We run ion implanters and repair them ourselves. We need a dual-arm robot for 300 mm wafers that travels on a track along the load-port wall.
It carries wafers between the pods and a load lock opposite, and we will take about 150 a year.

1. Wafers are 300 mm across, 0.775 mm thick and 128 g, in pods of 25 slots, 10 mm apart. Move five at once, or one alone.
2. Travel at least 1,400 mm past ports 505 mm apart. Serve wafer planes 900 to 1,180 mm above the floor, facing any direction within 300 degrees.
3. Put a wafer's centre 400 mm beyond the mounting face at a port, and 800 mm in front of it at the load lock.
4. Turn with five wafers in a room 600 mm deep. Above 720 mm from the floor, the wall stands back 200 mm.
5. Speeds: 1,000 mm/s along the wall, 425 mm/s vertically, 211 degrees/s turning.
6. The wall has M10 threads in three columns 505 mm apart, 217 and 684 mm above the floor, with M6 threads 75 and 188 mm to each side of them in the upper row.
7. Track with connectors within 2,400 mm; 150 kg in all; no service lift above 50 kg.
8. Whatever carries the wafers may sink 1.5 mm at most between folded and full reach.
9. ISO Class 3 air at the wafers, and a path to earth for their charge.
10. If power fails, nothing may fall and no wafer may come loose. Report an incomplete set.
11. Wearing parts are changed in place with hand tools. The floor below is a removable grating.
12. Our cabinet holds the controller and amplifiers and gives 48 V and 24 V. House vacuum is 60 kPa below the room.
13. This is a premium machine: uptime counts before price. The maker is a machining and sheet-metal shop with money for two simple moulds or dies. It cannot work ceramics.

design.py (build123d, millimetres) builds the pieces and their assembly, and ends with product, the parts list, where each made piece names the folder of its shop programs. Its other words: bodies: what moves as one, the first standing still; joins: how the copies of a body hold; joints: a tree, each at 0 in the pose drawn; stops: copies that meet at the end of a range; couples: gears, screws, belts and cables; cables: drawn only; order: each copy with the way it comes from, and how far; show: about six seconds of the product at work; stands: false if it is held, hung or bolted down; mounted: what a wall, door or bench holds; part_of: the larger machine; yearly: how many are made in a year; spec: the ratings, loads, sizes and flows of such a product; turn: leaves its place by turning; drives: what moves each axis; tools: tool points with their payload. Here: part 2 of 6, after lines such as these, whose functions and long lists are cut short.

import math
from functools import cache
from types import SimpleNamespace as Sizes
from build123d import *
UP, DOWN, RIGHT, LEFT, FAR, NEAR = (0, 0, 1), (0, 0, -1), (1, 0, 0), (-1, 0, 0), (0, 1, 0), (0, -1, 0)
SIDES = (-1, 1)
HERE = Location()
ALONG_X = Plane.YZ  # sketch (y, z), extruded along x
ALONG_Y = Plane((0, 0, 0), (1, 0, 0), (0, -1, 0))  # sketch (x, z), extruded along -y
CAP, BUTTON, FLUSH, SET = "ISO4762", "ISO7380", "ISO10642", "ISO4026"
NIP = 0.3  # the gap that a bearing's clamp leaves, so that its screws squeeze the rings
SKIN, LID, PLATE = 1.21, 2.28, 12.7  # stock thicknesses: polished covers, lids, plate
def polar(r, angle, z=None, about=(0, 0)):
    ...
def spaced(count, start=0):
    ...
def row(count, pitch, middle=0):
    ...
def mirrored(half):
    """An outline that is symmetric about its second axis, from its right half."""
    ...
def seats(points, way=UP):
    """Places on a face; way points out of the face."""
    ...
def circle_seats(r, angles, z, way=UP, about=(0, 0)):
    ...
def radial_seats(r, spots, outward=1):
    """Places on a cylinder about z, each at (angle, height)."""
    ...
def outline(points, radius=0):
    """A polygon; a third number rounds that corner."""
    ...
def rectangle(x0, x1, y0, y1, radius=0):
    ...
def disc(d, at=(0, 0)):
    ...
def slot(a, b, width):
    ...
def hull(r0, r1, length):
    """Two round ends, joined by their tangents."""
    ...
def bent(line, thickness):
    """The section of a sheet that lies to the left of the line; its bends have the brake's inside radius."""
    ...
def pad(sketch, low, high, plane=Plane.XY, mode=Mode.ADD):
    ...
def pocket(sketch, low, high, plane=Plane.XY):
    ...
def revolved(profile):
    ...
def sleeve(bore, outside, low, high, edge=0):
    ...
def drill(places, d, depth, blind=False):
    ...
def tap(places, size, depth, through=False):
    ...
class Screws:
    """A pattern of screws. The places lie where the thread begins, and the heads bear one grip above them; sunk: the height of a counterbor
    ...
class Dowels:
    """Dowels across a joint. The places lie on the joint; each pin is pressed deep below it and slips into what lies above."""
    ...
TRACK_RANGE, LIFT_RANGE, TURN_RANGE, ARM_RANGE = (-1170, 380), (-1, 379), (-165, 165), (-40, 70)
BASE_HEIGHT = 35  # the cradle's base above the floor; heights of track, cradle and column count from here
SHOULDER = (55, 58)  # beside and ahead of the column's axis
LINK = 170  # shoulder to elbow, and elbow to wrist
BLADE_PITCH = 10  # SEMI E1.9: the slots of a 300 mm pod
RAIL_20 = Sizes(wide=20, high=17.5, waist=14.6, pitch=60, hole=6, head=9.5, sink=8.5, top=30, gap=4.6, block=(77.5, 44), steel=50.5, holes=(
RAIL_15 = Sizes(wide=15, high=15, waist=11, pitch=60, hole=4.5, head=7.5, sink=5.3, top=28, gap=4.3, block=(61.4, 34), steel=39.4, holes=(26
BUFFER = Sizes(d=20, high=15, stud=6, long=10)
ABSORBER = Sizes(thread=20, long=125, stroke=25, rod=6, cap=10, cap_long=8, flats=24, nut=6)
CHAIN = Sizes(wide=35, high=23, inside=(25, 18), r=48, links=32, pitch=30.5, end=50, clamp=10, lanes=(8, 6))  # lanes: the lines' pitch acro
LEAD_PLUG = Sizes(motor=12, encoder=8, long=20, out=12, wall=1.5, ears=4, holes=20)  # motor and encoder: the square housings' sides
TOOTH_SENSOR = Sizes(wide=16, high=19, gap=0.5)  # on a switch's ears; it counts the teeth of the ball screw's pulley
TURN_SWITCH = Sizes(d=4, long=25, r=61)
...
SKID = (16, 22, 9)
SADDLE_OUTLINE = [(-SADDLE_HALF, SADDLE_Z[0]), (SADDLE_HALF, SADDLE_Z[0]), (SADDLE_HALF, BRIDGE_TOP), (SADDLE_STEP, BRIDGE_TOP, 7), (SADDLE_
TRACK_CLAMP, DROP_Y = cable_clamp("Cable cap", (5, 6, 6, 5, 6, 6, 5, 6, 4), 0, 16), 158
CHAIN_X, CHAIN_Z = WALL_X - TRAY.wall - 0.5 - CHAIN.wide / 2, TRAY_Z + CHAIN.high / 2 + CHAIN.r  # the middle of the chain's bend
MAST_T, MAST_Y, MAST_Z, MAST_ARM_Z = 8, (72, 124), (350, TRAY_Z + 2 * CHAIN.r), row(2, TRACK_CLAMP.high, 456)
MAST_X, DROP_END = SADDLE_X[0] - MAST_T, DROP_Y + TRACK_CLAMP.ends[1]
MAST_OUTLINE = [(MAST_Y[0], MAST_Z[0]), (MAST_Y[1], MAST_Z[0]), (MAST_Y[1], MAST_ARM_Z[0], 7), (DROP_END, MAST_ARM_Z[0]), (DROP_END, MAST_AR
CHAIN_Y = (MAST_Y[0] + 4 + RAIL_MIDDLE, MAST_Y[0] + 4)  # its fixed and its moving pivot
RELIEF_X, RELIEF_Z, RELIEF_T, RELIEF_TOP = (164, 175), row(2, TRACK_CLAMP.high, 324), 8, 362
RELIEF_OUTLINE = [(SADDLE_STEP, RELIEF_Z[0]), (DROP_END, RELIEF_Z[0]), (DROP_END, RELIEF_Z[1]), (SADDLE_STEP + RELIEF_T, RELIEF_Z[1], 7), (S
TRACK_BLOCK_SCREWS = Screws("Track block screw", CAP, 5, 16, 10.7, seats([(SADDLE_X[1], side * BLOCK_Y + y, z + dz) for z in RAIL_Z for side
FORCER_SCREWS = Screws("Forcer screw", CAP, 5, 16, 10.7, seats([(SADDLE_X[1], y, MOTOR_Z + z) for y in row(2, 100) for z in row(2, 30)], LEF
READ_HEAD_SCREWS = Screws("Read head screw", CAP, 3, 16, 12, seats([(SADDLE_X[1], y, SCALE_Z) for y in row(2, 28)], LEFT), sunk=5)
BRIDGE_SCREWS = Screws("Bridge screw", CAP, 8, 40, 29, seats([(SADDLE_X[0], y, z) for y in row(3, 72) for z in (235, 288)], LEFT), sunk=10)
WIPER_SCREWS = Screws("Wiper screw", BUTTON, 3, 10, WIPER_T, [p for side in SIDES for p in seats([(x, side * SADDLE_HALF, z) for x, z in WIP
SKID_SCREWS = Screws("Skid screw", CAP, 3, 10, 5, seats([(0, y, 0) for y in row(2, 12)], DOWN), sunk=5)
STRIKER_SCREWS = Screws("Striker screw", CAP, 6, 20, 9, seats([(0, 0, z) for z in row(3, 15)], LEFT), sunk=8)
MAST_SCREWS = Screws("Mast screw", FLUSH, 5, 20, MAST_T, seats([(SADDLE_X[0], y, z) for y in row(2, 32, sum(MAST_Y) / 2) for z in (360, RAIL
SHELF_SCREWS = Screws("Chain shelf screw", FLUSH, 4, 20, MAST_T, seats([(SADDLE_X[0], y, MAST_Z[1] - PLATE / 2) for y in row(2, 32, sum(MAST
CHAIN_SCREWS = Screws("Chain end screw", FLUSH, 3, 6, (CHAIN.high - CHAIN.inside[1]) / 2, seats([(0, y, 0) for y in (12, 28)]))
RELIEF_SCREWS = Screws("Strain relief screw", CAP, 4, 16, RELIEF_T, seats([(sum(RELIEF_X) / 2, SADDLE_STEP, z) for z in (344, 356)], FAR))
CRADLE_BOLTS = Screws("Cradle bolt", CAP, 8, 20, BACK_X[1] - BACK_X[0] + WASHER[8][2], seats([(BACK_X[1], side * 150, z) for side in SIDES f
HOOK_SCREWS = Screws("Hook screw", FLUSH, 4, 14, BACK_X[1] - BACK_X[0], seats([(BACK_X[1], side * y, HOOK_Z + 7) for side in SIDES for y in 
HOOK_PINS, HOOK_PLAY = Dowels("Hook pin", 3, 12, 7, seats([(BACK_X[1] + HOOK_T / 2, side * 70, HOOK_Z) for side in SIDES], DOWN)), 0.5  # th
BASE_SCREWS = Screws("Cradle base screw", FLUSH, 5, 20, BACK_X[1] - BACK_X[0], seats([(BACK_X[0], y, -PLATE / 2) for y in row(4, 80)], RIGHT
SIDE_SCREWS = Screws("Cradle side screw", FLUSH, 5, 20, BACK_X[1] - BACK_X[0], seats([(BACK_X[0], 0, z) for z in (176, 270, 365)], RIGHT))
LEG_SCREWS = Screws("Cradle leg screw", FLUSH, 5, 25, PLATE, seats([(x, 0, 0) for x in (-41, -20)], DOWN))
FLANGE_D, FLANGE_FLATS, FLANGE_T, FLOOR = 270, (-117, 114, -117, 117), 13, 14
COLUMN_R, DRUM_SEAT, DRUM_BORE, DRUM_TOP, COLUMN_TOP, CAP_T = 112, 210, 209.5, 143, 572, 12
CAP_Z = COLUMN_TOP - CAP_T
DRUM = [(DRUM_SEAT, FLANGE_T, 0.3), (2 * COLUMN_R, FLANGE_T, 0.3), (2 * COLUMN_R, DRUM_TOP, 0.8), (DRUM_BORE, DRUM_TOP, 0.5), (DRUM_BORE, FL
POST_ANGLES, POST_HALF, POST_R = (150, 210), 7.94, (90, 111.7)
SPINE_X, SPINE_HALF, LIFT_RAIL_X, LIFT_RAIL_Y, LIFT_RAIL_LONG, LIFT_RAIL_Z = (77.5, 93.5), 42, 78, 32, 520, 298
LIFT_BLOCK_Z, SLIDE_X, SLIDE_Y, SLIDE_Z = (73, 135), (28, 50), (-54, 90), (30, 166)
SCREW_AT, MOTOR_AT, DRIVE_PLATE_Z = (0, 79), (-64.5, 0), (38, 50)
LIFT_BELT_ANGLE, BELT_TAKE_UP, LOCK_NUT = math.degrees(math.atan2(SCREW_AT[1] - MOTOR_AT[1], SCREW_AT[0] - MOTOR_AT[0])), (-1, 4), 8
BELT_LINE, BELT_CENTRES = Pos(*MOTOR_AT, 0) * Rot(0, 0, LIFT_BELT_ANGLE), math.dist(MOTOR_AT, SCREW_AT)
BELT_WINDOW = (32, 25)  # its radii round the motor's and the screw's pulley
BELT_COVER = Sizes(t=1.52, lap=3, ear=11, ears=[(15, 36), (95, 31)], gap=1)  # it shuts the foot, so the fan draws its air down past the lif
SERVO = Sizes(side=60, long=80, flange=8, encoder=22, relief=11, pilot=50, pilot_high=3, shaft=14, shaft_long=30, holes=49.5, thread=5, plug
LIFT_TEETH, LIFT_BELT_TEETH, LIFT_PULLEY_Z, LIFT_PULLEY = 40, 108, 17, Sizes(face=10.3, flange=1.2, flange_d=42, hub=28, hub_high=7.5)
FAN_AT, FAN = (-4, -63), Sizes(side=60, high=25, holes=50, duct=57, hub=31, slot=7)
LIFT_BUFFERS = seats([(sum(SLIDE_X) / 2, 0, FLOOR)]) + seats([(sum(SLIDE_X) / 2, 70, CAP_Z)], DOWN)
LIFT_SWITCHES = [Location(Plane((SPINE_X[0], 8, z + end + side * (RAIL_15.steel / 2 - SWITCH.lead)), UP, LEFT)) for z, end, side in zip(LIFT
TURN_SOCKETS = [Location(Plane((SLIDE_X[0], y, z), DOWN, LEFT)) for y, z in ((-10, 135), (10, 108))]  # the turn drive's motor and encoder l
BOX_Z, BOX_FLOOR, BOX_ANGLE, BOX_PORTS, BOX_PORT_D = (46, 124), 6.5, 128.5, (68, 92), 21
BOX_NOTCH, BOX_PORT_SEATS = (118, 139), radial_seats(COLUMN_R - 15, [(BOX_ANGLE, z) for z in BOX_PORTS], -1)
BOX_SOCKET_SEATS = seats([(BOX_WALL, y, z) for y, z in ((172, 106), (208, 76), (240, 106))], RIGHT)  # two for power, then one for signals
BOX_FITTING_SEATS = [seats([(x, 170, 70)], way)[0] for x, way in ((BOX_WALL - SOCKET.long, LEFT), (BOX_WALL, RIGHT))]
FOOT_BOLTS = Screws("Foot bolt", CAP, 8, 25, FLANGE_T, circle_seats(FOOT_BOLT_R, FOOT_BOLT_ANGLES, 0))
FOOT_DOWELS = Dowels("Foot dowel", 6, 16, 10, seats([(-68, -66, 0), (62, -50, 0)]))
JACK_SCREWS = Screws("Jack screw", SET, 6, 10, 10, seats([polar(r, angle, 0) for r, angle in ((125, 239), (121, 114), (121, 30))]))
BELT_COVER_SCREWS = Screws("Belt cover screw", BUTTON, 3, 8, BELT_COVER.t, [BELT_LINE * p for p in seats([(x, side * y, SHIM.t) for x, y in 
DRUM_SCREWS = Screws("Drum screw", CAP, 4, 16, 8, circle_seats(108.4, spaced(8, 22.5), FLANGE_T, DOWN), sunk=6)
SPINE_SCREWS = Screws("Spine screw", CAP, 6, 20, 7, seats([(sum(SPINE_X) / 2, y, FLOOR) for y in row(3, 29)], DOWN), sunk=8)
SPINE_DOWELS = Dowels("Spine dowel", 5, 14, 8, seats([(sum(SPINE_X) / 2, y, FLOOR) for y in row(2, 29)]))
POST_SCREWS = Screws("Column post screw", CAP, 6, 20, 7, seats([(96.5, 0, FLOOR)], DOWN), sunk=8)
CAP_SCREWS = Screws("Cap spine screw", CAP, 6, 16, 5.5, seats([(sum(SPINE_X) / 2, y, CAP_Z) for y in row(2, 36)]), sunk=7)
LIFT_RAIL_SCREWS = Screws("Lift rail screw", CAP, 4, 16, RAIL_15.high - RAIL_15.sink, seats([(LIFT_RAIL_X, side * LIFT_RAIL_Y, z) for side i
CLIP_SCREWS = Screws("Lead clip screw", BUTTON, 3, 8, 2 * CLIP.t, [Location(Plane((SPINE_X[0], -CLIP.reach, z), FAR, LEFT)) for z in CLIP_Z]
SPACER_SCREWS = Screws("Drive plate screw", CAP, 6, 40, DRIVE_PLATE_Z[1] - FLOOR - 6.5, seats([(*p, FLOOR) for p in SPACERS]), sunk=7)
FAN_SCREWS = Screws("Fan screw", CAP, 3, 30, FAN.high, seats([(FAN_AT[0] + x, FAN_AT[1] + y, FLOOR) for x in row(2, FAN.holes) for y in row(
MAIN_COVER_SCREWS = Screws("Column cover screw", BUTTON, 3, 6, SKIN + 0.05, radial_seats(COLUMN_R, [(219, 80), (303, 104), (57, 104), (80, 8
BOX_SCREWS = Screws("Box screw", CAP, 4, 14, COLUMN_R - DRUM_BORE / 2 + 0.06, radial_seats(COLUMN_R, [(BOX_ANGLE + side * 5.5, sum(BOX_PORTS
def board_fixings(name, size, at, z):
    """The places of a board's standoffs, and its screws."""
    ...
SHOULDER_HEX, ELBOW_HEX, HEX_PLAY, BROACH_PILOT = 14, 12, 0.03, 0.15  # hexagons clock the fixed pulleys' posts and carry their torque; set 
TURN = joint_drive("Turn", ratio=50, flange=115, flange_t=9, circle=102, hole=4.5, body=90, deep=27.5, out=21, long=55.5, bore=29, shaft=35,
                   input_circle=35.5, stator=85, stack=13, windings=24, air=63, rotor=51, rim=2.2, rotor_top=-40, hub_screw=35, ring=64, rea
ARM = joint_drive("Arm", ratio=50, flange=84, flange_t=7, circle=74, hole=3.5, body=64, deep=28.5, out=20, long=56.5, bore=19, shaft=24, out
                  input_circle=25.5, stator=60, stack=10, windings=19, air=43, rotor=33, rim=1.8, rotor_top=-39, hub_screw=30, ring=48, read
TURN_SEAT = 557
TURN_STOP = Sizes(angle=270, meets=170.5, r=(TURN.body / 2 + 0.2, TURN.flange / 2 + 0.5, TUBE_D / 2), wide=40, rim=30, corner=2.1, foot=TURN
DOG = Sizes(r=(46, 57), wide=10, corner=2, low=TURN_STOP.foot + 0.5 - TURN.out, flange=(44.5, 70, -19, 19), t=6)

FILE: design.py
TURN_HOLES = spaced(12, TURN_STOP.angle - 15)  # in the reducer's flange; the first two hold the stop as well
TURN_FLANGE_SCREWS = Screws("Turn reducer screw", CAP, 4, 16, TURN.flange_t, circle_seats(TURN.circle / 2, TURN_HOLES[2:], 0))
TURN_STOP_SCREWS = Screws("Turn stop screw", FLUSH, 4, 20, TURN_STOP.foot, circle_seats(TURN.circle / 2, TURN_HOLES[:2], 0))
POST_SET_SCREWS = Screws("Shoulder post set screw", SET, 5, 6, 6, radial_seats((SHOULDER_HEX - HEX_PLAY) / 2, [(a, ARM.end - 9.5) for a in (150, 210)]))

# ---------------------------------------------------------------- head; heights count from the turn reducer's output
HEAD_R, TOP_Z, TOP_LIP, SLEEVE_Z, SEAM = 125, (112, 122), 1.5, (-5, 120.3), 184
HEAD_FLOOR = 14  # it carries both arms' tilting moment from the pillars in to the reducer
HEAD_FIT = HEAD_R - SKIN - 0.05
PILLARS = [(60, 3), (-60, 3), (75, -85), (-75, -85), (0, 108)]
PILLAR = [(0, HEAD_FLOOR), (15.875, HEAD_FLOOR, 0.5), (15.875, TOP_Z[0], 0.5), (0, TOP_Z[0])]
SEAM_BAR, SEAM_BAR_ANGLE, SEAM_GAP = 12.7, 178, 0.2
SEAM_BAR_Z = (HEAD_FLOOR, TOP_Z[0] - 1)  # short of the top plate, whose height the faced pillars set alone
SEAM_BAR_R = HEAD_FIT - 0.2 - SEAM_BAR / 2
DRIVE_TURN = (240, 300)  # the arm drives face the head's middle with their leads
ARM_SOCKETS = [Location(Plane((side * 52, -35, TOP_Z[0]), (-side, 0, 0), DOWN)) for side in (1, -1)]  # the arm motors' leads plug in here, behind the sleeve
ARM_STOP = Sizes(r=39, beyond=5, groove=7, deep=4.6)  # a pin in the top plate runs in a groove under each upper link, which ends so many degrees beyond the range
HEAD_BOARD, HEAD_BOARD_AT = (104, 44), (0, -56)
HEAD_PLUGS = Sizes(encoder=11, thermistor=23, y=14)  # the headers' places on that board
MANIFOLD, VALVE, VALVE_X, GALLERY_Z = (24, -120, -102, 72), (15, 30, 34), 12, 88
# the lines from the column are clamped over the turn's axis, so neither twist nor weight reaches a plug: signals, both arm motors and vacuum
HEAD_CLAMP = cable_clamp("Head clamp cap", (7, 5, 5, 4), 0, 10)
HEAD_CLAMP_X, HEAD_CLAMP_FOOT, HEAD_CLAMP_Z = (-15, 3), (33.5, 43.5), row(2, HEAD_CLAMP.high, 31)
HEAD_CLAMP_SEAT = Pos(HEAD_CLAMP_X[1], -sum(HEAD_CLAMP.lines) / 2, sum(HEAD_CLAMP_Z) / 2)

FLOOR_SCREWS = Screws("Head floor screw", CAP, 4, 16, 11, circle_seats(TURN.output_circle / 2, spaced(12), 0), sunk=4)
DOG_SCREWS = Screws("Turn dog screw", CAP, 4, 12, DOG.t, seats([(x, side * 14, HEAD_FLOOR) for x in (50, 64) for side in SIDES]))
TURN_SWITCH_SCREW = Screws("Turn switch set screw", SET, 3, 6, 6, seats([(TURN_SWITCH.r + TURN_SWITCH.d / 2, 0, HEAD_FLOOR + DOG.t / 2)], RIGHT))
HEAD_CLAMP_SCREWS = Screws("Head clamp screw", CAP, 4, 30, HEAD_CLAMP_Z[1] - HEAD_FLOOR, seats([(x, sum(HEAD_CLAMP_FOOT) / 2, HEAD_FLOOR) for x in row(2, 9, sum(HEAD_CLAMP_X) / 2)]))
ARM_STOP_PINS = Dowels("Shoulder stop pin", 6, 14, 9, seats([polar(ARM_STOP.r, 90 + side * (90 + sum(ARM_RANGE) / 2), TOP_Z[1], (side * SHOULDER[0], SHOULDER[1])) for side in (1, -1)]))
PILLAR_FOOT_SCREWS = Screws("Pillar foot screw", FLUSH, 5, 25, HEAD_FLOOR, seats([(*p, HEAD_FLOOR) for p in PILLARS], DOWN))
PILLAR_CAPS = Screws("Pillar cap screw", CAP, 5, 20, TOP_Z[1] - TOP_Z[0], seats([(*p, TOP_Z[0]) for p in PILLARS[:2]]))
PILLAR_SCREWS = Screws("Pillar top screw", FLUSH, 5, 20, TOP_Z[1] - TOP_Z[0], seats([(*p, TOP_Z[0]) for p in PILLARS[2:]]))
BAR_FOOT_SCREWS = Screws("Seam bar screw", FLUSH, 4, 20, HEAD_FLOOR, seats([(SEAM_BAR_R, 0, HEAD_FLOOR)], DOWN))
SLEEVE_RIM_SCREWS = Screws("Sleeve rim screw", BUTTON, 3, 6, HEAD_R - HEAD_FIT, radial_seats(HEAD_FIT, [(a, TOP_Z[0] + 4.2) for a in (223, 317)]))
SLEEVE_SEAM_SCREWS = Screws("Sleeve seam screw", BUTTON, 3, 6, HEAD_R - SEAM_BAR_R - SEAM_BAR / 2, radial_seats(SEAM_BAR_R + SEAM_BAR / 2, [(SEAM_BAR_ANGLE + 180, z) for z in (41, 76, 103)]))
ARM_FLANGE_SCREWS = Screws("Arm reducer screw", CAP, 3, 20, 13.5, circle_seats(ARM.circle / 2, spaced(12), 0), sunk=4)
MANIFOLD_SCREWS = Screws("Manifold screw", BUTTON, 4, 16, TOP_Z[1] - TOP_Z[0], seats([(side * VALVE_X, -110.5, TOP_Z[0]) for side in SIDES]))
VALVE_SCREWS = Screws("Valve screw", CAP, 3, 35, VALVE[1], seats([(0, 0, side * 9) for side in SIDES], FAR))
MANIFOLD_FITTING = seats([(-MANIFOLD[0], (MANIFOLD[1] + MANIFOLD[2]) / 2, GALLERY_Z)], LEFT)[0]
MANIFOLD_PLUG = Screws("Manifold plug", SET, 4, 5, 0, seats([(MANIFOLD[0], (MANIFOLD[1] + MANIFOLD[2]) / 2, GALLERY_Z)], RIGHT))
HEAD_STANDOFFS, HEAD_BOARD_SCREWS = board_fixings("Head board screw", HEAD_BOARD, HEAD_BOARD_AT, HEAD_FLOOR)

# ---------------------------------------------------------------- upper link; x runs to the elbow, heights count from its underside
UPPER_R, UPPER_KNEE, UPPER_HIGH, UPPER_LID_END = (53, 41), 105, 42, 140
UPPER_FLOOR, UPPER_ROOM, PULLEY_WELL, BEARING_BOSS = 4, (45.3, 26), 3, 50
BOSS_D, BOSS_LOW, OUTPUT_Z = 90, -6, -4
HOUSING_X, HOUSING_Z, RING_TOP, FOREARM_Z = 122, 22, 53, 55
ELBOW_AT, FROM_ELBOW = (LINK, 0), Pos(-LINK, 0, 0)
UPPER_TEETH, UPPER_BELT_TEETH, UPPER_BELT_Z = (54, 27), 116, 5  # the belt pulls 370 N at the rated and 790 N at the peak torque
FORE_TEETH, FORE_BELT_TEETH, FORE_BELT_Z = (24, 48), 153, 5.5
ELBOW_BEARING_Z = (24, 38)  # back to back; both spacers are ground together to one length, so the pair keeps the preload that it is sold with
TUBE_SLOT = Sizes(long=31, wide=7, angle=200)  # from the elbow toward the gap between the belt's runs
# in each link the tube and the earth wire pass over the belt, and a grommet leads them down midway between its runs; the forearm's sits in a web that runs on from the ceiling
GUIDE = Sizes(hole=TUBE_GROMMET.size + GROMMET.hole, upper=polar(46, TUBE_SLOT.angle, about=ELBOW_AT), notch=7, fore=(135, -8), web=1.5, web_x=129)
# each tensioner presses on the back of its belt, here at the middle of its throw; a half turn changes the upper belt's path by -2.1 to +3 and the forearm's by -2.3 to +1.9
UPPER_ROLLER, FORE_ROLLER, ROLLER_GAP = (88, 8.1), (104, 8.6), 0.5


def pitch_radius(teeth, belt=BELT):
    return teeth * belt.pitch / (2 * math.pi)


def tip_diameter(teeth, belt=BELT):
    return round(2 * (pitch_radius(teeth, belt) - belt.land), 2)


def far_phase(teeth, belt):
    """The angle of the second pulley's first groove, which gives the belt's straight run whole teeth."""
    r0, r1 = [pitch_radius(count, belt) for count in teeth]
    lean = math.asin((r0 - r1) / LINK)
    half_way = LINK * math.cos(lean) + (r0 + r1) * math.pi / 2 + (r0 - r1) * lean
    return round(-half_way / belt.pitch % 1 * 360 / teeth[1], 2)


ELBOW_PHASE, WRIST_PHASE = far_phase(UPPER_TEETH, UPPER_BELT), far_phase(FORE_TEETH, BELT)
SHOULDER_TIP, ELBOW_TIP = [tip_diameter(teeth, UPPER_BELT) for teeth in UPPER_TEETH]
UPPER_ROLLER_SEAT, FORE_ROLLER_SEAT = Pos(*UPPER_ROLLER, UPPER_FLOOR), Pos(*FORE_ROLLER, FORE_BELT_Z - TENSIONER.foot)
TENSIONER_SCREWS = Screws("Tensioner screw", CAP, 4, 20, TENSIONER.high, seats([(-TENSIONER.throw, 0, 0)]))
UPPER_TENSIONER_SCREWS = Screws("Upper tensioner screw", FLUSH, 5, 16, UPPER_FLOOR, seats([(-UPPER_TENSIONER.throw, 0, 0)], DOWN))
UPPER_BELT_TOP, FORE_BELT_TOP = UPPER_BELT_Z + UPPER_BELT.face, FORE_BELT_Z + BELT.face
POST_END = ARM.end - 14 - ARM.out + OUTPUT_Z
SHOULDER_FLATS, ELBOW_FLATS = (POST_END, POST_END + 17.5), (FOREARM_Z + FORE_BELT_Z, FOREARM_Z + 20.5)  # where the posts are hexagonal
ELBOW_TOP, BEARING_SHOULDER = ELBOW_BEARING_Z[1] + ELBOW_BEARING[2], 38.5
SHOULDER_POST = [(9, POST_END, 1), (16.99, POST_END, 1.6), (16.99, 5), (19.5, 5), (19.5, 5.5), (34, 5.5), (34, 10.5), (16.99, 10.5), (16.99, 18, 0.5), (9, 18, 1)]
SHOULDER_PULLEY = [(17.02, 10.5, 0.4), (56, 10.5), (56, UPPER_BELT_Z - UPPER_BELT.flange), (SHOULDER_TIP + 3, UPPER_BELT_Z - UPPER_BELT.flange), (SHOULDER_TIP + 3, UPPER_BELT_Z), (SHOULDER_TIP, UPPER_BELT_Z),
                   (SHOULDER_TIP, UPPER_BELT_TOP), (72, UPPER_BELT_TOP), (72, 15.5), (17.02, 15.5)]
ELBOW_POST = [(9, 2.5, 1.5), (15.98, 2.5, 0.3), (15.98, UPPER_FLOOR), (32, UPPER_FLOOR), (32, 8), (16, 8), (16, ELBOW_FLATS[0]), (14, ELBOW_FLATS[0]), (14, ELBOW_FLATS[1], 0.9), (9, ELBOW_FLATS[1], 0.5)]
ELBOW_PULLEY = [(17.5, 8.7), (33, 8.7), (33, UPPER_BELT_Z), (ELBOW_TIP, UPPER_BELT_Z), (ELBOW_TIP, UPPER_BELT_TOP), (ELBOW_TIP + 4, UPPER_BELT_TOP), (ELBOW_TIP + 4, UPPER_BELT_TOP + UPPER_BELT.flange),
                (33, UPPER_BELT_TOP + UPPER_BELT.flange), (33, ELBOW_BEARING_Z[0]), (30.02, ELBOW_BEARING_Z[0], 0.3), (30.02, HOUSING_Z), (17.5, HOUSING_Z)]
ELBOW_HUB = [(17.5, HOUSING_Z + NIP), (ELBOW_BEARING[0], HOUSING_Z + NIP, 0.4), (ELBOW_BEARING[0], ELBOW_TOP), (33, ELBOW_TOP), (33, 50), (58, 50), (58, FOREARM_Z, 0.3), (29.98, FOREARM_Z), (29.98, FOREARM_Z + 3, 0.4), (17.5, FOREARM_Z + 3)]
ELBOW_RING = [(ELBOW_BEARING[1] + 0.04, UPPER_HIGH + NIP, 0.4), (2 * UPPER_R[1], UPPER_HIGH + NIP, 0.6), (2 * UPPER_R[1], RING_TOP, 1), (58.6, RING_TOP, 0.3), (58.6, 49.5), (BEARING_SHOULDER, 49.5), (BEARING_SHOULDER, ELBOW_TOP), (ELBOW_BEARING[1] + 0.04, ELBOW_TOP)]
ELBOW_BOTTOM = [(0, -4), (78, -4, 1), (78, 0), (54, 0), (54, -2), (0, -2)]
INNER_SPACER = sleeve(30.1, 33.5, ELBOW_BEARING_Z[0] + ELBOW_BEARING[2], ELBOW_BEARING_Z[1])
OUTER_SPACER = sleeve(38.4, 41.9, ELBOW_BEARING_Z[0] + ELBOW_BEARING[2], ELBOW_BEARING_Z[1])

OUTPUT_SCREWS = Screws("Shoulder screw", CAP, 3, 10, 6, circle_seats(ARM.output_circle / 2, spaced(12), OUTPUT_Z), sunk=4)
SHOULDER_PULLEY_SCREWS = Screws("Shoulder pulley screw", CAP, 4, 10, 5, circle_seats(13, spaced(6), 10.5))
SHOULDER_PULLEY_DOWEL = Dowels("Shoulder pulley dowel", 3, 10, 5, circle_seats(13, [30], 10.5))
ELBOW_POST_SCREWS = Screws("Elbow post screw", FLUSH, 3, 8, UPPER_FLOOR, circle_seats(12.7, spaced(3, TUBE_SLOT.angle - 180), UPPER_FLOOR, DOWN, ELBOW_AT))
HOUSING_SCREWS = Screws("Elbow housing screw", CAP, 4, 25, 17, circle_seats(33.5, (-90, -30, 30, 90), HOUSING_Z, DOWN, ELBOW_AT), sunk=6)
HOUSING_DOWELS = Dowels("Elbow housing dowel", 3, 10, 6, seats([(147, side * 35, HOUSING_Z) for side in SIDES]))
ELBOW_BOTTOM_SCREWS = Screws("Elbow bottom screw", FLUSH, 3, 10, 4, circle_seats(33, row(3, 105), 0, DOWN, ELBOW_AT))
RING_SCREWS = Screws("Elbow ring screw", CAP, 3, 12, 7, circle_seats(35, spaced(6), UPPER_HIGH, UP, ELBOW_AT), sunk=5)
ELBOW_PULLEY_SCREWS = Screws("Elbow pulley screw", CAP, 2.5, 14, 8.7, circle_seats(12.2, spaced(8), HOUSING_Z, DOWN, ELBOW_AT), sunk=5)
UPPER_LID_SCREWS = Screws("Upper lid screw", FLUSH, 2.5, 8, LID, seats([polar(49, side * 138, UPPER_HIGH) for side in SIDES] + [(131, side * 35, UPPER_HIGH) for side in SIDES]))

# ---------------------------------------------------------------- forearm; x runs to the wrist, heights count from its underside
FORE_R, FORE_KNEE, FORE_HIGH, FORE_FLOOR, FORE_CEILING = (39, 29), 36, 26.5, 4, 16
FORE_ROOM, FORE_ROOM_END, FORE_ROOM_HALF, WRIST_ROOM, WRIST_ROOM_START, WRIST_ROOM_HALF = 28.5, 141, 23.5, 25.3, 124, 24.2
CAP_EDGE, WRIST_SEAM, UNDER_COVER_X, UNDER_COVER_T, HAND_Z = 24, 126, 118, 1.52, 33
WRIST_SEAT, WRIST_SHOULDER, WRIST_RECESS, CAP_BEVEL = FORE_HIGH - WRIST_BEARING[2], 37, 8, 1.2
WRIST_STEP_X, WRIST_STEP_Z = 144, FORE_HIGH - NIP / 2  # from here on the wrist cover bears on the bearing alone
POST_PULLEY = [(ELBOW_HEX + BROACH_PILOT, FORE_BELT_Z, 0.3), (tip_diameter(24), FORE_BELT_Z), (tip_diameter(24), FORE_BELT_TOP), (tip_diameter(24) + 4, FORE_BELT_TOP), (tip_diameter(24) + 4, 21.5, 0.4),
               (ELBOW_HEX + BROACH_PILOT, 21.5)]
FLAT_AHEAD = 30  # turns the elbow's hexagon so that its set screw faces down the open forearm
WRIST_PULLEY = [(26, 3.6), (tip_diameter(48) + 3.5, 3.6), (tip_diameter(48) + 3.5, FORE_BELT_Z), (tip_diameter(48), FORE_BELT_Z), (tip_diameter(48), FORE_BELT_TOP),
                (29, FORE_BELT_TOP), (29, WRIST_SEAT), (25.02, WRIST_SEAT, 0.3), (25.02, WRIST_SEAT - 2), (TUBE_GROMMET.size + GROMMET.hole, WRIST_SEAT - 2),
                (TUBE_GROMMET.size + GROMMET.hole, WRIST_RECESS + GROMMET.head), (TUBE_GROMMET.seat, WRIST_RECESS + GROMMET.head), (TUBE_GROMMET.seat, WRIST_RECESS), (26, WRIST_RECESS)]
WRIST_HUB = [(7, WRIST_SEAT - 2 + NIP), (24.99, WRIST_SEAT - 2 + NIP, 0.4), (24.99, FORE_HIGH), (29.5, FORE_HIGH), (29.5, FORE_HIGH + 0.4), (WRIST_SHOULDER - 0.8, FORE_HIGH + 0.4),
             (WRIST_SHOULDER - 0.8, 29.2), (52, 29.2), (52, HAND_Z, 0.3), (7, HAND_Z, 2)]  # its collar makes a labyrinth with the cover, outside the bearing's lip seal

FOREARM_SCREWS = Screws("Forearm screw", CAP, 3, 8, FORE_FLOOR, circle_seats(24, spaced(6), 0))
POST_PULLEY_SCREWS = Screws("Post pulley set screw", SET, 3, 6, 6, radial_seats((ELBOW_HEX - HEX_PLAY) / 2, [(0, 18.2)]))
WRIST_PULLEY_SCREWS = Screws("Wrist pulley screw", CAP, 3, 14, WRIST_SEAT - 2 - WRIST_RECESS, circle_seats(8.7, spaced(4), WRIST_SEAT - 2, DOWN))
WRIST_COVER_SCREWS = Screws("Wrist cover screw", FLUSH, 2.5, 8, LID, circle_seats(24, spaced(4, 45), FORE_HIGH, UP, ELBOW_AT) + seats([(132, side * 26.5, FORE_HIGH) for side in SIDES]))
FORE_LID_SCREWS = Screws("Forearm lid screw", FLUSH, 2.5, 8, LID, seats([(120, side * 27.4, FORE_HIGH) for side in SIDES]))
ELBOW_CAP_SCREWS = Screws("Elbow cap screw", FLUSH, 2.5, 10, 2 * LID, seats([(23, side * 33.3, FORE_HIGH) for side in SIDES]))
UNDER_COVER_SCREWS = Screws("Under cover screw", BUTTON, 2.5, 6, UNDER_COVER_T, seats([(x, side * y, 0) for x, y in ((123, 27.5), (152, 27)) for side in SIDES], DOWN))

# ---------------------------------------------------------------- hands; x from the centre line, y from the wrists, heights from the wrist face
BLADE_T, SINGLE_BLADE_Z = 2.66, 20  # a blade's height is that of its top face
BLADE_Z = [SINGLE_BLADE_Z + k * BLADE_PITCH for k in range(5)]
ROOT_HALF, ROOT_Y, LIP_Y, LIP_HALF, PORT_Y, PORT_D = 44, (114, 142), 119, 26, 128, 2.4
BLADE_OUTLINE = mirrored([(ROOT_HALF, LIP_Y + 0.2), (ROOT_HALF, ROOT_Y[1], 60), (71, 325, 60), (66, 351, 10), (46, 351, 10), (30, 282, 34)])
PADS, PAD_D, PAD_SEAT, PAD_T = [(0, 260), (-56, 338), (56, 338)], 16, 0.6, 1.2
PAD = [(1.5, 0), (PAD_D - 0.1, 0), (PAD_D - 0.1, PAD_T, 0.2), (12.6, PAD_T), (12, PAD_T - 0.3), (1.5, PAD_T - 0.3)]
THROAT = 0.5  # under each pad: an empty blade leaks under 6 l/min, and the other three keep half of their grip
CHANNEL_RUNS = [((0, PORT_Y), PADS[0])] + [run for side in SIDES for run in ((PADS[0], (side * 41, 274)), ((side * 41, 274), (side * 56, 338)))]
CHANNEL_W, CHANNEL_DEEP, STRIP_W, STRIP_T = 3.4, 1.3, 10, 0.46
SPACER_T, BATCH_CLAMP_T = BLADE_PITCH - BLADE_T, 8
SINGLE_WRIST_R, SINGLE_LOW, SINGLE_TOP, KEEL, SINGLE_FLOOR, SINGLE_PASSAGE = 31, 12, 25, 20, 6, 11
SINGLE_OUTLINE = [(-SHOULDER[0], -SINGLE_WRIST_R), (-45, -SINGLE_WRIST_R, 1.7), (-45, -33), (40, -33), (ROOT_HALF, ROOT_Y[0]), (ROOT_HALF, ROOT_Y[1]), (-ROOT_HALF, ROOT_Y[1]), (-ROOT_HALF, ROOT_Y[0]),
                  (-45, SINGLE_WRIST_R, 7), (-SHOULDER[0], SINGLE_WRIST_R)]
CRANK_R, CRANK_THIN, CRANK_STEP, CRANK_TOP, CRANK_KNEE = 29, 7.5, 101, 14, (104, -15)
RISER_OUTLINE = [(153, 18), (179, 35), (183, 82), (153, 80)]
CRANK_ANGLE, CRANK_GROOVE, TUBE_GROOVE, RISER_BORE = 22.5, 118, (4.5, 6), 11  # the tube's groove, from the wrist to the riser
RISER_HOLE, RISER_TUBE = [polar(CRANK_GROOVE + out, CRANK_ANGLE, about=(SHOULDER[0], 0)) for out in (0, 1.5)]  # the tube stands off the middle, to clear its bends
BRACKET_Z, BRACKET_LID, BRACKET_FLOOR = (27.5, BLADE_Z[2]), 3.04, 31.5
BRACKET_OUTLINE = [(-ROOT_HALF, 35), (20, -4), *RISER_OUTLINE[:3], (ROOT_HALF, 73, 10), (ROOT_HALF, ROOT_Y[1]), (-ROOT_HALF, ROOT_Y[1])]
BATCH_PASSAGE, ROOM_END, PASSAGE_D = BLADE_Z[1] + SPACER_T / 2, 109, 3.3
BRACKET_ROOM = [(-28, 48), (20, 20), (148, 34), (148, 62), (116, 60), (90, 40), (66, 58), (28, 56), (28, ROOM_END), (-28, ROOM_END)]
SINGLE_ROOM = [(-73, -18, 17), (13, -18, 7), (13, ROOM_END, 7), (-13, ROOM_END, 7), (-13, 76, 10), (-45, 18, 7), (-73, 18, 17)]
KEEL_OUTLINE = [(-SHOULDER[0], -SINGLE_WRIST_R), (KEEL, -SINGLE_WRIST_R), (KEEL, ROOT_Y[1]), (-KEEL, ROOT_Y[1]), (-KEEL, 80, 20), (-45, SINGLE_WRIST_R, 7), (-SHOULDER[0], SINGLE_WRIST_R)]
CLAMP_HOLES = [(side * x, y) for side in SIDES for x, y in ((34, 127), (22, 136))]
BLADE_DOWEL_AT = [(side * 22, 125) for side in SIDES]

# a hand's four screws pull it onto the points of its tilt screws: they are tightened to 0.5 N m only, and their thread locker holds them
SINGLE_WRIST_SCREWS = Screws("Single hand screw", CAP, 4, 12, SINGLE_FLOOR, circle_seats(8.7, spaced(4, 45), 0))
BATCH_WRIST_SCREWS = Screws("Batch hand screw", FLUSH, 4, 12, CRANK_THIN, SINGLE_WRIST_SCREWS.places)
WRIST_DOWELS = Dowels("Wrist dowel", 3, 8, 3.4, circle_seats(23, (90, 270), 0))
TILT_SCREWS = Screws("Hand tilt screw", SET, 4, 5, 5, circle_seats(22, spaced(3, 60), 0))  # they stand on the wrist hub and set a hand's tilt, roll and height against its four screws
RISER_SCREWS = Screws("Riser screw", CAP, 4, 30, 21.5, seats([(161, 30, CRANK_TOP), (160, 73, CRANK_TOP), (175, 66, CRANK_TOP)]), sunk=5)
RISER_DOWELS = Dowels("Riser dowel", 3, 24, 6.5, seats([(175, 51, CRANK_TOP), (157.5, 63, CRANK_TOP)]))
BATCH_CLAMP_SCREWS = Screws("Batch clamp screw", FLUSH, 3, 35, BLADE_Z[4] + BATCH_CLAMP_T - BLADE_Z[2] + BLADE_T, seats([(*p, BLADE_Z[2] - BLADE_T) for p in CLAMP_HOLES]))
SINGLE_CLAMP_SCREWS = Screws("Single clamp screw", FLUSH, 3, 12, SINGLE_TOP - BLADE_Z[0] + BLADE_T, seats([(*p, BLADE_Z[0] - BLADE_T) for p in CLAMP_HOLES]))
LOW_BLADE_SCREWS = Screws("Low blade screw", FLUSH, 2.5, 8, BLADE_T, seats([(side * x, 136, BLADE_Z[1]) for side in SIDES for x in (12, 38)], DOWN))
BATCH_DOWELS = Dowels("Batch dowel", 3, 40, BLADE_PITCH - 0.3, seats([(*p, BLADE_Z[2] - BLADE_T) for p in BLADE_DOWEL_AT]))
SINGLE_DOWELS = Dowels("Single dowel", 3, 12, 5, seats([(*p, BLADE_Z[0] - BLADE_T) for p in BLADE_DOWEL_AT]))
BRACKET_LID_SCREWS = Screws("Bracket lid screw", FLUSH, 3, 8, BRACKET_LID, seats([(*p, BRACKET_Z[1]) for p in ((-37, 40), (-1, 17), (53, 9), (107, 18), (172, 39), (176, 75), (108, 70), (90, 48), (36, 64), (37, 106), (-37, 106))]))
SINGLE_LID_SCREWS = Screws("Single lid screw", FLUSH, 2.5, 8, LID, seats([(*p, SINGLE_TOP - LID) for p in ((-80, 0), (34, -27), (-38, 108), (38, 108), (-38, 40))]))
PASSAGE_PLUG = Screws("Passage plug", SET, 4, 4, 0, seats([(0, ROOT_Y[1], 0)], FAR))
EARTH_SCREW = Screws("Earth screw", CAP, 3, 5, LUG.t, seats([(0, 0, 0)]))

# loose pins lock an arm and its hand at this shoulder angle while a belt is changed: upper link to top plate, forearm to elbow ring, and hand and wrist hub to forearm.
# Both arms share their pieces, so some have a hole for each arm, the right one's first; the angles are about the joints
LOCK = Sizes(angle=30, d=4, shoulder=49, elbow=34, wrist_d=3, wrist=23.3, depth=6)
LOCK_FOREARM, LOCK_HUB = 150, (330, 210)
LOCK_RING = [180 + LOCK_FOREARM - side * 2 * LOCK.angle for side in (1, -1)]
LOCK_WRIST = [LOCK_HUB[0] + CRANK_ANGLE + LOCK.angle - 180, LOCK_HUB[1] - LOCK.angle]

# ---------------------------------------------------------------- where the units stand
COLUMN = Pos(0, 0, BASE_HEIGHT)
TRACK = COLUMN * Pos(WALL_X, 0, 0)
TURN_DRIVE = COLUMN * Pos(0, 0, TURN_SEAT)
HEAD = TURN_DRIVE * Pos(0, 0, TURN.out)
DRIVES_IN_HEAD = [Pos(side * SHOULDER[0], SHOULDER[1], TOP_Z[0] - ARM.flange_t) * Rot(0, 0, turn) for side, turn in zip((1, -1), DRIVE_TURN)]
ARM_DRIVES = [HEAD * place for place in DRIVES_IN_HEAD]  # right, then left, here and below
UPPERS = [Pos(drive.position) * Pos(0, 0, ARM.out - OUTPUT_Z) * Rot(0, 0, turn) for drive, turn in zip(ARM_DRIVES, (0, 180))]
ELBOWS = [upper * Pos(LINK, 0, 0) for upper in UPPERS]
FOREARMS = [elbow * Pos(0, 0, FOREARM_Z) * Rot(0, 0, 180) for elbow in ELBOWS]
HAND = Pos(0, SHOULDER[1], FOREARMS[0].position.Z + HAND_Z)
WRISTS_IN_HAND = [Pos(SHOULDER[0], 0, 0) * Rot(0, 0, CRANK_ANGLE), Pos(-SHOULDER[0], 0, 0)]
TILTS = [wrist * Rot(0, 0, turn) for wrist, turn in zip(WRISTS_IN_HAND, (0, 60))]
WRISTS = [HAND * place * Pos(0, 0, -HAND_Z) for place in WRISTS_IN_HAND]
SUPPORT_SEAT, FAN_SEAT = Pos(*SCREW_AT, DRIVE_PLATE_Z[1]), Pos(*FAN_AT, FLOOR)
TRACK_RAILS = [Location(Plane((RAIL_SEAT, RAIL_MIDDLE, z), FAR, LEFT)) for z in RAIL_Z]

TRACK_BLOCKS = [Location(Plane((RAIL_SEAT, side * BLOCK_Y, z), FAR, LEFT)) for z in RAIL_Z for side in SIDES]
MAGNETS = [Location(Plane((0, y, MOTOR_Z), FAR, LEFT)) for y in MAGNET_Y]
LIFT_RAILS = [Location(Plane((LIFT_RAIL_X, side * LIFT_RAIL_Y, LIFT_RAIL_Z), UP, LEFT)) for side in SIDES]
LIFT_BLOCKS = [Location(Plane((LIFT_RAIL_X, side * LIFT_RAIL_Y, z), UP, LEFT)) for side in SIDES for z in LIFT_BLOCK_Z]
MOTOR_SEAT, SCREW_AXIS = Pos(*MOTOR_AT, DRIVE_PLATE_Z[1]), Pos(*SCREW_AT, 0)
SERVO_SOCKETS = [Location(Plane((4, SERVO.side / 2, z - side / 2), FAR, UP)) for z, side in zip(SERVO.plugs, (LEAD_PLUG.motor, LEAD_PLUG.encoder))]
LIFT_SHAFTS = [COLUMN * Pos(*at, 0) * Rot(0, 0, LIFT_BELT_ANGLE) for at in (MOTOR_AT, SCREW_AT)]
LIFT_PULLEYS = [shaft * Pos(0, 0, LIFT_PULLEY_Z) for shaft in LIFT_SHAFTS]
LIFT_BELT = COLUMN * BELT_LINE * Pos(0, 0, LIFT_PULLEY_Z + LIFT_PULLEY.flange + LIFT_PULLEY.face / 2)
SENSOR_SEAT = BELT_LINE * Location(Plane((BELT_CENTRES - tip_diameter(LIFT_TEETH) / 2 - TOOTH_SENSOR.gap - TOOTH_SENSOR.wide / 2, 0, DRIVE_PLATE_Z[0]), FAR, DOWN))  # inside the belt's loop
BLADES = [HAND * Pos(0, 0, z) for z in BLADE_Z]
ELBOW_BEARINGS = [elbow * Pos(0, 0, z) for elbow in ELBOWS for z in ELBOW_BEARING_Z]
UPPER_TENSIONERS, TENSIONERS = [link * UPPER_ROLLER_SEAT for link in UPPERS], [link * FORE_ROLLER_SEAT for link in FOREARMS]
TUBE_GROMMETS = [wrist * Pos(0, 0, WRIST_RECESS + GROMMET.head) * Rot(180, 0, 0) for wrist in WRISTS] + [HAND * Pos(*RISER_TUBE, BRACKET_Z[0] - GROMMET.head)]
TUBE_GROMMETS += [link * Pos(*GUIDE.upper, HOUSING_Z) * Rot(180, 0, 0) for link in UPPERS] + [link * Pos(*GUIDE.fore, FORE_CEILING + GUIDE.web) for link in FOREARMS]
PASSAGES = [HAND * Pos(0, 0, z) for z in (BATCH_PASSAGE, SINGLE_PASSAGE)]
O_RINGS = [blade * Pos(0, PORT_Y, z) for blade in BLADES for z in (-BLADE_T - O_RING.deep / 2, O_RING.deep / 2) if blade is not BLADES[1] or z > 0]
TRACK_ENDS = [Pos(0, y, 0) for y in END_Y]
TRACK_STOPS = [Pos(0, y, MOTOR_Z) * Rot(turn, 0, 0) for y, turn in zip(STOP_Y, (180, 0))]
STRIKERS = [Pos(SADDLE_X[1], side * sum(STRIKER_Y) / 2, MOTOR_Z) for side in SIDES]
CHAIN_ENDS = [Pos(CHAIN_X, y, z) for y, z in zip(CHAIN_Y, (TRAY_Z, MAST_Z[1]))]
TRACK_CLAMPS = [Pos(x, DROP_Y, sum(z) / 2) * Rot(0, 180, 0) for x, z in ((MAST_X, MAST_ARM_Z), (RELIEF_X[0], RELIEF_Z))]
WIPERS = [HERE, Pos(0, 2 * SADDLE_HALF + WIPER_T, 0)]
SKIDS = [Pos(sum(SADDLE_X) / 2, side * (SADDLE_HALF - 25), SADDLE_Z[0]) for side in SIDES]
CRADLE_SIDES = [Pos(0, side * SIDE_Y, 0) for side in SIDES]
POSTS = [Rot(0, 0, a) for a in POST_ANGLES]
LEAD_SOCKETS = [HEAD * p for p in ARM_SOCKETS] + [COLUMN * p for p in TURN_SOCKETS]
HALVES = [HERE, Rot(0, 0, 180)]
SEAM_BARS = [half * Rot(0, 0, SEAM_BAR_ANGLE + 180) for half in HALVES]
VALVES = [Pos(side * VALVE_X, MANIFOLD[2], GALLERY_Z) for side in (1, -1)]
SWITCHES = [TRACK * p for p in TRACK_SWITCHES] + [COLUMN * p for p in LIFT_SWITCHES]
SOCKETS = [TRACK * TRACK_ENDS[1] * p for p in END_SOCKET_SEATS] + [COLUMN * p for p in BOX_SOCKET_SEATS]
FITTINGS = [TRACK * TRACK_ENDS[1] * p for p in END_FITTING_SEATS] + [COLUMN * p for p in BOX_FITTING_SEATS] + [HEAD * MANIFOLD_FITTING]
HAND_LUGS, BOX_LUG = [Pos(122, 38, BRACKET_FLOOR), Pos(-3, -10, SINGLE_FLOOR) * Rot(0, 0, 180)], Pos(-52, 182, BOX_Z[0] + BOX_FLOOR)
HEAD_LUGS = [Location(Plane((side * 75, -62, TOP_Z[0]), FAR, DOWN)) for side in (1, -1)]
EARTH_LUGS = [HAND * p for p in HAND_LUGS] + [HEAD * p for p in HEAD_LUGS] + [COLUMN * BOX_LUG]


# ================================================================ track
def make_track_plate():
    with BuildPart() as plate:
        pad(rectangle(*TRACK_Y, *TRACK_Z), 0, PLATE, ALONG_X)
        for z in RAIL_Z:  # the rails' seats
            pocket(rectangle(*row(2, RAIL_LONG + 16, RAIL_MIDDLE), *row(2, RAIL_20.wide + 0.1, z), 6.5), 0, RAIL_SEAT, ALONG_X)
        pocket(slot(*[(y, LEAD_GROOVE.z) for y in LEAD_GROOVE.y], LEAD_GROOVE.wide), 0, LEAD_GROOVE.deep, ALONG_X)
        for screws in (TRACK_RAIL_SCREWS, MAGNET_SCREWS, TRACK_COVER_SCREWS, CHANNEL_SCREWS, TRAY_SCREWS):
            screws.tapped(through=PLATE)
        for end, stop, switch in zip(TRACK_ENDS, TRACK_STOPS, TRACK_SWITCHES):
            END_SCREWS.cleared(end)
            STOP_SCREWS.tapped(stop, through=PLATE)
            STOP_DOWELS.pressed(stop, through=PLATE)
            SWITCH_SCREWS.tapped(switch)
        WALL_BOLTS.cleared()
        WALL_SCREWS.cleared()
        for d, y, z in PORT_HOLES:
            drill(seats([(0, y, z)], LEFT), d, PLATE)
        tap(TOP_HOLES, 6, 12)
    return plate.part


def make_cover_length(near, far):
    with BuildPart() as cover:
        pad(bent(COVER_LINE, SKIN), -far, -near, ALONG_Y)
        TRACK_COVER_SCREWS.cleared()
        LIP_SCREWS.cleared()
        for end in TRACK_ENDS:
            COVER_END_SCREWS.cleared(end)
    return cover.part


def make_track_cover():
    return make_cover_length(*COVER_Y[0])


def make_short_track_cover():
    return make_cover_length(*COVER_Y[1])


def make_cover_bar():
    with BuildPart() as bar:
        pad(rectangle(*COVER_BAR_X, *TRACK_Y), *COVER_BAR_Z)
        chamfer(bar.edges().filter_by(Axis.Y).group_by(Axis.Z)[0].sort_by(Axis.X)[0], COVER_BAR.bevel)
        LIP_SCREWS.tapped()
        for end in TRACK_ENDS:
            COVER_BAR_SCREWS.cleared(end)
    return bar.part


def make_track_channel():
    with BuildPart() as channel:
        pad(bent(CHANNEL_LINE, CHANNEL_T), -TRACK_Y[1], -TRACK_Y[0], ALONG_Y)
        CHANNEL_SCREWS.cleared()
    return channel.part


def make_track_skirt():
    with BuildPart() as skirt:
        pad(rectangle(*TRACK_Y, *SKIRT_Z), -SKIN, 0, ALONG_X)
        CHANNEL_SCREWS.cleared()
    return skirt.part


def make_track_end():
    with BuildPart() as end:
        pad(outline(END_OUTLINE), -PLATE / 2, PLATE / 2, ALONG_Y)
        END_SCREWS.tapped()
        COVER_END_SCREWS.tapped()
        COVER_BAR_SCREWS.tapped()
    return end.part


def make_socket_end():
    with BuildPart() as end:
        add(make_track_end())
        tap(END_SOCKET_SEATS, SOCKET.thread, PLATE, through=True)
        tap(END_FITTING_SEATS[1:], FITTING.thread, PLATE, through=True)
    return end.part


def make_track_stop():
    with BuildPart() as stop:
        pad(rectangle(-STOP[0], 0, 0, STOP[1]), -STOP[2] / 2, STOP[2] / 2)
        tap(seats([(ABSORBER_X, STOP[1], 0)], FAR), ABSORBER.thread, STOP[1], through=True)
        STOP_SCREWS.cleared()
        STOP_DOWELS.slipped(through=STOP[0])
    return stop.part


def make_cable_tray():  # the chain's trough
    with BuildPart() as tray:
        pad(outline([(x, TRAY_Z + z) for x, z in TRAY_SECTION], TRAY.corner), -TRAY_Y[1], -TRAY_Y[0], ALONG_Y)
        TRAY_SCREWS.cleared()
        CHAIN_SCREWS.tapped(Pos(-WALL_X, 0, 0) * CHAIN_ENDS[0], through=TRAY.floor)
    return tray.part


# ================================================================ track carriage and cradle
def make_saddle():
    with BuildPart() as saddle:
        pad(outline(SADDLE_OUTLINE), *SADDLE_X, ALONG_X)
        for screws in (TRACK_BLOCK_SCREWS, FORCER_SCREWS, READ_HEAD_SCREWS):
            screws.cleared()
        for screws in (BRIDGE_SCREWS, MAST_SCREWS):
            screws.tapped(through=SADDLE_X[1] - SADDLE_X[0])
        WIPER_SCREWS.tapped()
        RELIEF_SCREWS.tapped()
        for skid, striker in zip(SKIDS, STRIKERS):
            SKID_SCREWS.tapped(skid)
            STRIKER_SCREWS.cleared(striker)
    return saddle.part


def make_striker():
    with BuildPart() as striker:
        pad(rectangle(0, STRIKER[0], *row(2, STRIKER_Y[1] - STRIKER_Y[0])), *row(2, STRIKER[1]))
        STRIKER_SCREWS.tapped()
    return striker.part


def make_bridge():
    with BuildPart() as bridge:
        pad(rectangle(-BACK_HALF, BACK_HALF, CARRIAGE_Z[0], BRIDGE_TOP), CARRIAGE_X[1], SADDLE_X[0], ALONG_X)
        BRIDGE_SCREWS.cleared()
    return bridge.part


def make_carriage_plate():
    with BuildPart() as plate:
        pad(rectangle(-BACK_HALF, BACK_HALF, *CARRIAGE_Z), *CARRIAGE_X, ALONG_X)
        pocket(rectangle(-BACK_HALF, BACK_HALF, HOOK_Z, CARRIAGE_Z[1]), CARRIAGE_X[0], CARRIAGE_X[0] + HOOK_T, ALONG_X)  # the ledge that the cradle hangs on
        BRIDGE_SCREWS.cleared()
        CRADLE_BOLTS.tapped(through=CARRIAGE_X[1] - CARRIAGE_X[0])
        drill(seats([p.position for p in HOOK_PINS.places]), HOOK_PINS.d + HOOK_PLAY, HOOK_PINS.length - HOOK_PINS.deep + 1, blind=True)
    return plate.part


def make_wiper():
    with BuildPart() as wiper:
        pad(outline(WIPER_OUTLINE), SADDLE_HALF, SADDLE_HALF + WIPER_T, ALONG_Y)
        WIPER_SCREWS.cleared()
    return wiper.part


def make_skid():
    with BuildPart() as skid:
        pad(rectangle(*row(2, SKID[0]), *row(2, SKID[1]), 2), -SKID[2], 0)
        SKID_SCREWS.cleared()
    return skid.part


def clamp_slot(clamp, frame, first=0):
    """The stepped slot for a clamp's lines, from that one on."""
    for d, (_, y) in list(zip(clamp.lines, clamp.at))[first:]:
        pocket(rectangle(SQUEEZE - d, 0, *row(2, d, y)), *row(2, clamp.high), Plane(frame))


def make_clamp_cap(clamp):
    with BuildPart() as cap:
        pad(rectangle(*clamp.ends, *row(2, clamp.high), 1.5), 0, LID, ALONG_X)
        clamp.screws.cleared()
    return cap.part


def make_cable_cap():
    return make_clamp_cap(TRACK_CLAMP)


def make_cable_mast():
    with BuildPart() as mast:
        pad(outline(MAST_OUTLINE), MAST_X, SADDLE_X[0], ALONG_X)
        clamp_slot(TRACK_CLAMP, TRACK_CLAMPS[0])
        TRACK_CLAMP.screws.tapped(TRACK_CLAMPS[0], through=MAST_T)
        MAST_SCREWS.cleared()
        SHELF_SCREWS.cleared()
    return mast.part


def make_chain_shelf():
    with BuildPart() as shelf:
        pad(rectangle(SADDLE_X[0], CHAIN_X + CHAIN.wide / 2, *MAST_Y), MAST_Z[1] - PLATE, MAST_Z[1])
        SHELF_SCREWS.tapped()
        CHAIN_SCREWS.tapped(CHAIN_ENDS[1])
    return shelf.part


def make_strain_relief():
    with BuildPart() as relief:
        pad(outline(RELIEF_OUTLINE), *RELIEF_X, ALONG_X)
        clamp_slot(TRACK_CLAMP, TRACK_CLAMPS[1], first=2)  # the first two lines have gone behind the saddle
        TRACK_CLAMP.screws.tapped(TRACK_CLAMPS[1])
        RELIEF_SCREWS.cleared()
    return relief.part


def make_cradle_back():
    with BuildPart() as back:
        pad(outline(mirrored([(CRADLE_HALF, -PLATE), (CRADLE_HALF, 0), (BACK_HALF, BACK_TAPER), (BACK_HALF, CRADLE_TOP)])), *BACK_X, ALONG_X)
        for screws in (CRADLE_BOLTS, HOOK_SCREWS, BASE_SCREWS):
            screws.cleared()
        for side in CRADLE_SIDES:
            SIDE_SCREWS.cleared(side)
    return back.part


def make_hook_bar():
    with BuildPart() as bar:
        pad(rectangle(-BACK_HALF, BACK_HALF, HOOK_Z, CRADLE_TOP), BACK_X[1], BACK_X[1] + HOOK_T, ALONG_X)
        HOOK_SCREWS.tapped(through=HOOK_T)
        HOOK_PINS.pressed()
    return bar.part


def belt_cover_plan(grown=0):
    with BuildSketch() as sketch:
        add(hull(*[r + BELT_COVER.lap + grown for r in BELT_WINDOW], BELT_CENTRES))
        for x, y in BELT_COVER.ears:
            add(slot((x, -y), (x, y), BELT_COVER.ear + 2 * grown))
    return sketch.sketch


def make_cradle_base():
    with BuildPart() as base:
        pad(outline(BASE_OUTLINE), -PLATE, 0)
        for x in row(5, FAN.slot + 4):  # the fan blows out through slots that keep fingers off it
            reach = math.sqrt((FAN.duct - FAN.slot) ** 2 / 4 - x**2)
            pocket(slot(*[(FAN_AT[0] + x, FAN_AT[1] + side * reach) for side in SIDES], FAN.slot), -PLATE, 0)
        pocket(belt_cover_plan(BELT_COVER.gap), -PLATE, 0, Plane(BELT_LINE))
        FOOT_BOLTS.tapped(through=PLATE)
        FOOT_DOWELS.pressed(through=PLATE)
        BASE_SCREWS.tapped()
        for side in CRADLE_SIDES:
            LEG_SCREWS.cleared(side)
    return base.part


def make_cradle_side():
    with BuildPart() as side:
        pad(outline(SIDE_OUTLINE), -PLATE / 2, PLATE / 2, ALONG_Y)
        pocket(outline(SIDE_WINDOW), -PLATE / 2, PLATE / 2, ALONG_Y)
        SIDE_SCREWS.tapped()
        LEG_SCREWS.tapped()
    return side.part


# ================================================================ column
def make_foot_flange():
    with BuildPart() as flange:
        pad(disc(FLANGE_D), SHIM.t, FLANGE_T)
        pad(rectangle(*FLANGE_FLATS), 0, FLANGE_T, mode=Mode.INTERSECT)
        pad(disc(DRUM_SEAT - 0.06), FLANGE_T, FLOOR)  # the drum's pilot
        pocket(disc(FAN.duct, FAN_AT), 0, FLOOR)
        pocket(hull(*BELT_WINDOW, BELT_CENTRES), 0, FLOOR, Plane(BELT_LINE))
        for screws in (FOOT_BOLTS, DRUM_SCREWS, SPINE_SCREWS):
            screws.cleared()
        for post in POSTS:
            POST_SCREWS.cleared(post)
        JACK_SCREWS.tapped_across(FLANGE_T)
        tap(LIFT_BUFFERS[:1], BUFFER.stud, FLOOR, through=True)
        SPACER_SCREWS.tapped(through=FLOOR)
        FAN_SCREWS.tapped()
        BELT_COVER_SCREWS.tapped()
        SPINE_DOWELS.pressed(through=FLOOR)
        FOOT_DOWELS.slipped(through=FLOOR)
    return flange.part


def make_belt_cover():
    with BuildPart() as cover:
        pad(belt_cover_plan(), SHIM.t - BELT_COVER.t, SHIM.t, Plane(BELT_LINE))
        BELT_COVER_SCREWS.cleared()
    return cover.part


def make_drum():
    with BuildPart() as drum:
        add(revolved(DRUM))
        DRUM_SCREWS.tapped()
        MAIN_COVER_SCREWS.tapped(through=9, only=slice(4))
        BOX_SCREWS.cleared()
        drill(BOX_PORT_SEATS, BOX_PORT_D, 45)
    return drum.part


def make_spine():
    with BuildPart() as spine:
        pad(rectangle(*SPINE_X, -SPINE_HALF, SPINE_HALF), FLOOR, CAP_Z)
        for side in SIDES:  # the rails' seats
            pocket(rectangle(SPINE_X[0], LIFT_RAIL_X, *row(2, RAIL_15.wide + 0.1, side * LIFT_RAIL_Y)), FLOOR, CAP_Z)
        LIFT_RAIL_SCREWS.tapped(through=SPINE_X[1] - LIFT_RAIL_X)
        for switch in LIFT_SWITCHES:
            SWITCH_SCREWS.tapped(switch)
        CLIP_SCREWS.tapped()
        SPINE_SCREWS.tapped()
        CAP_SCREWS.tapped()
        SPINE_DOWELS.slipped()
    return spine.part
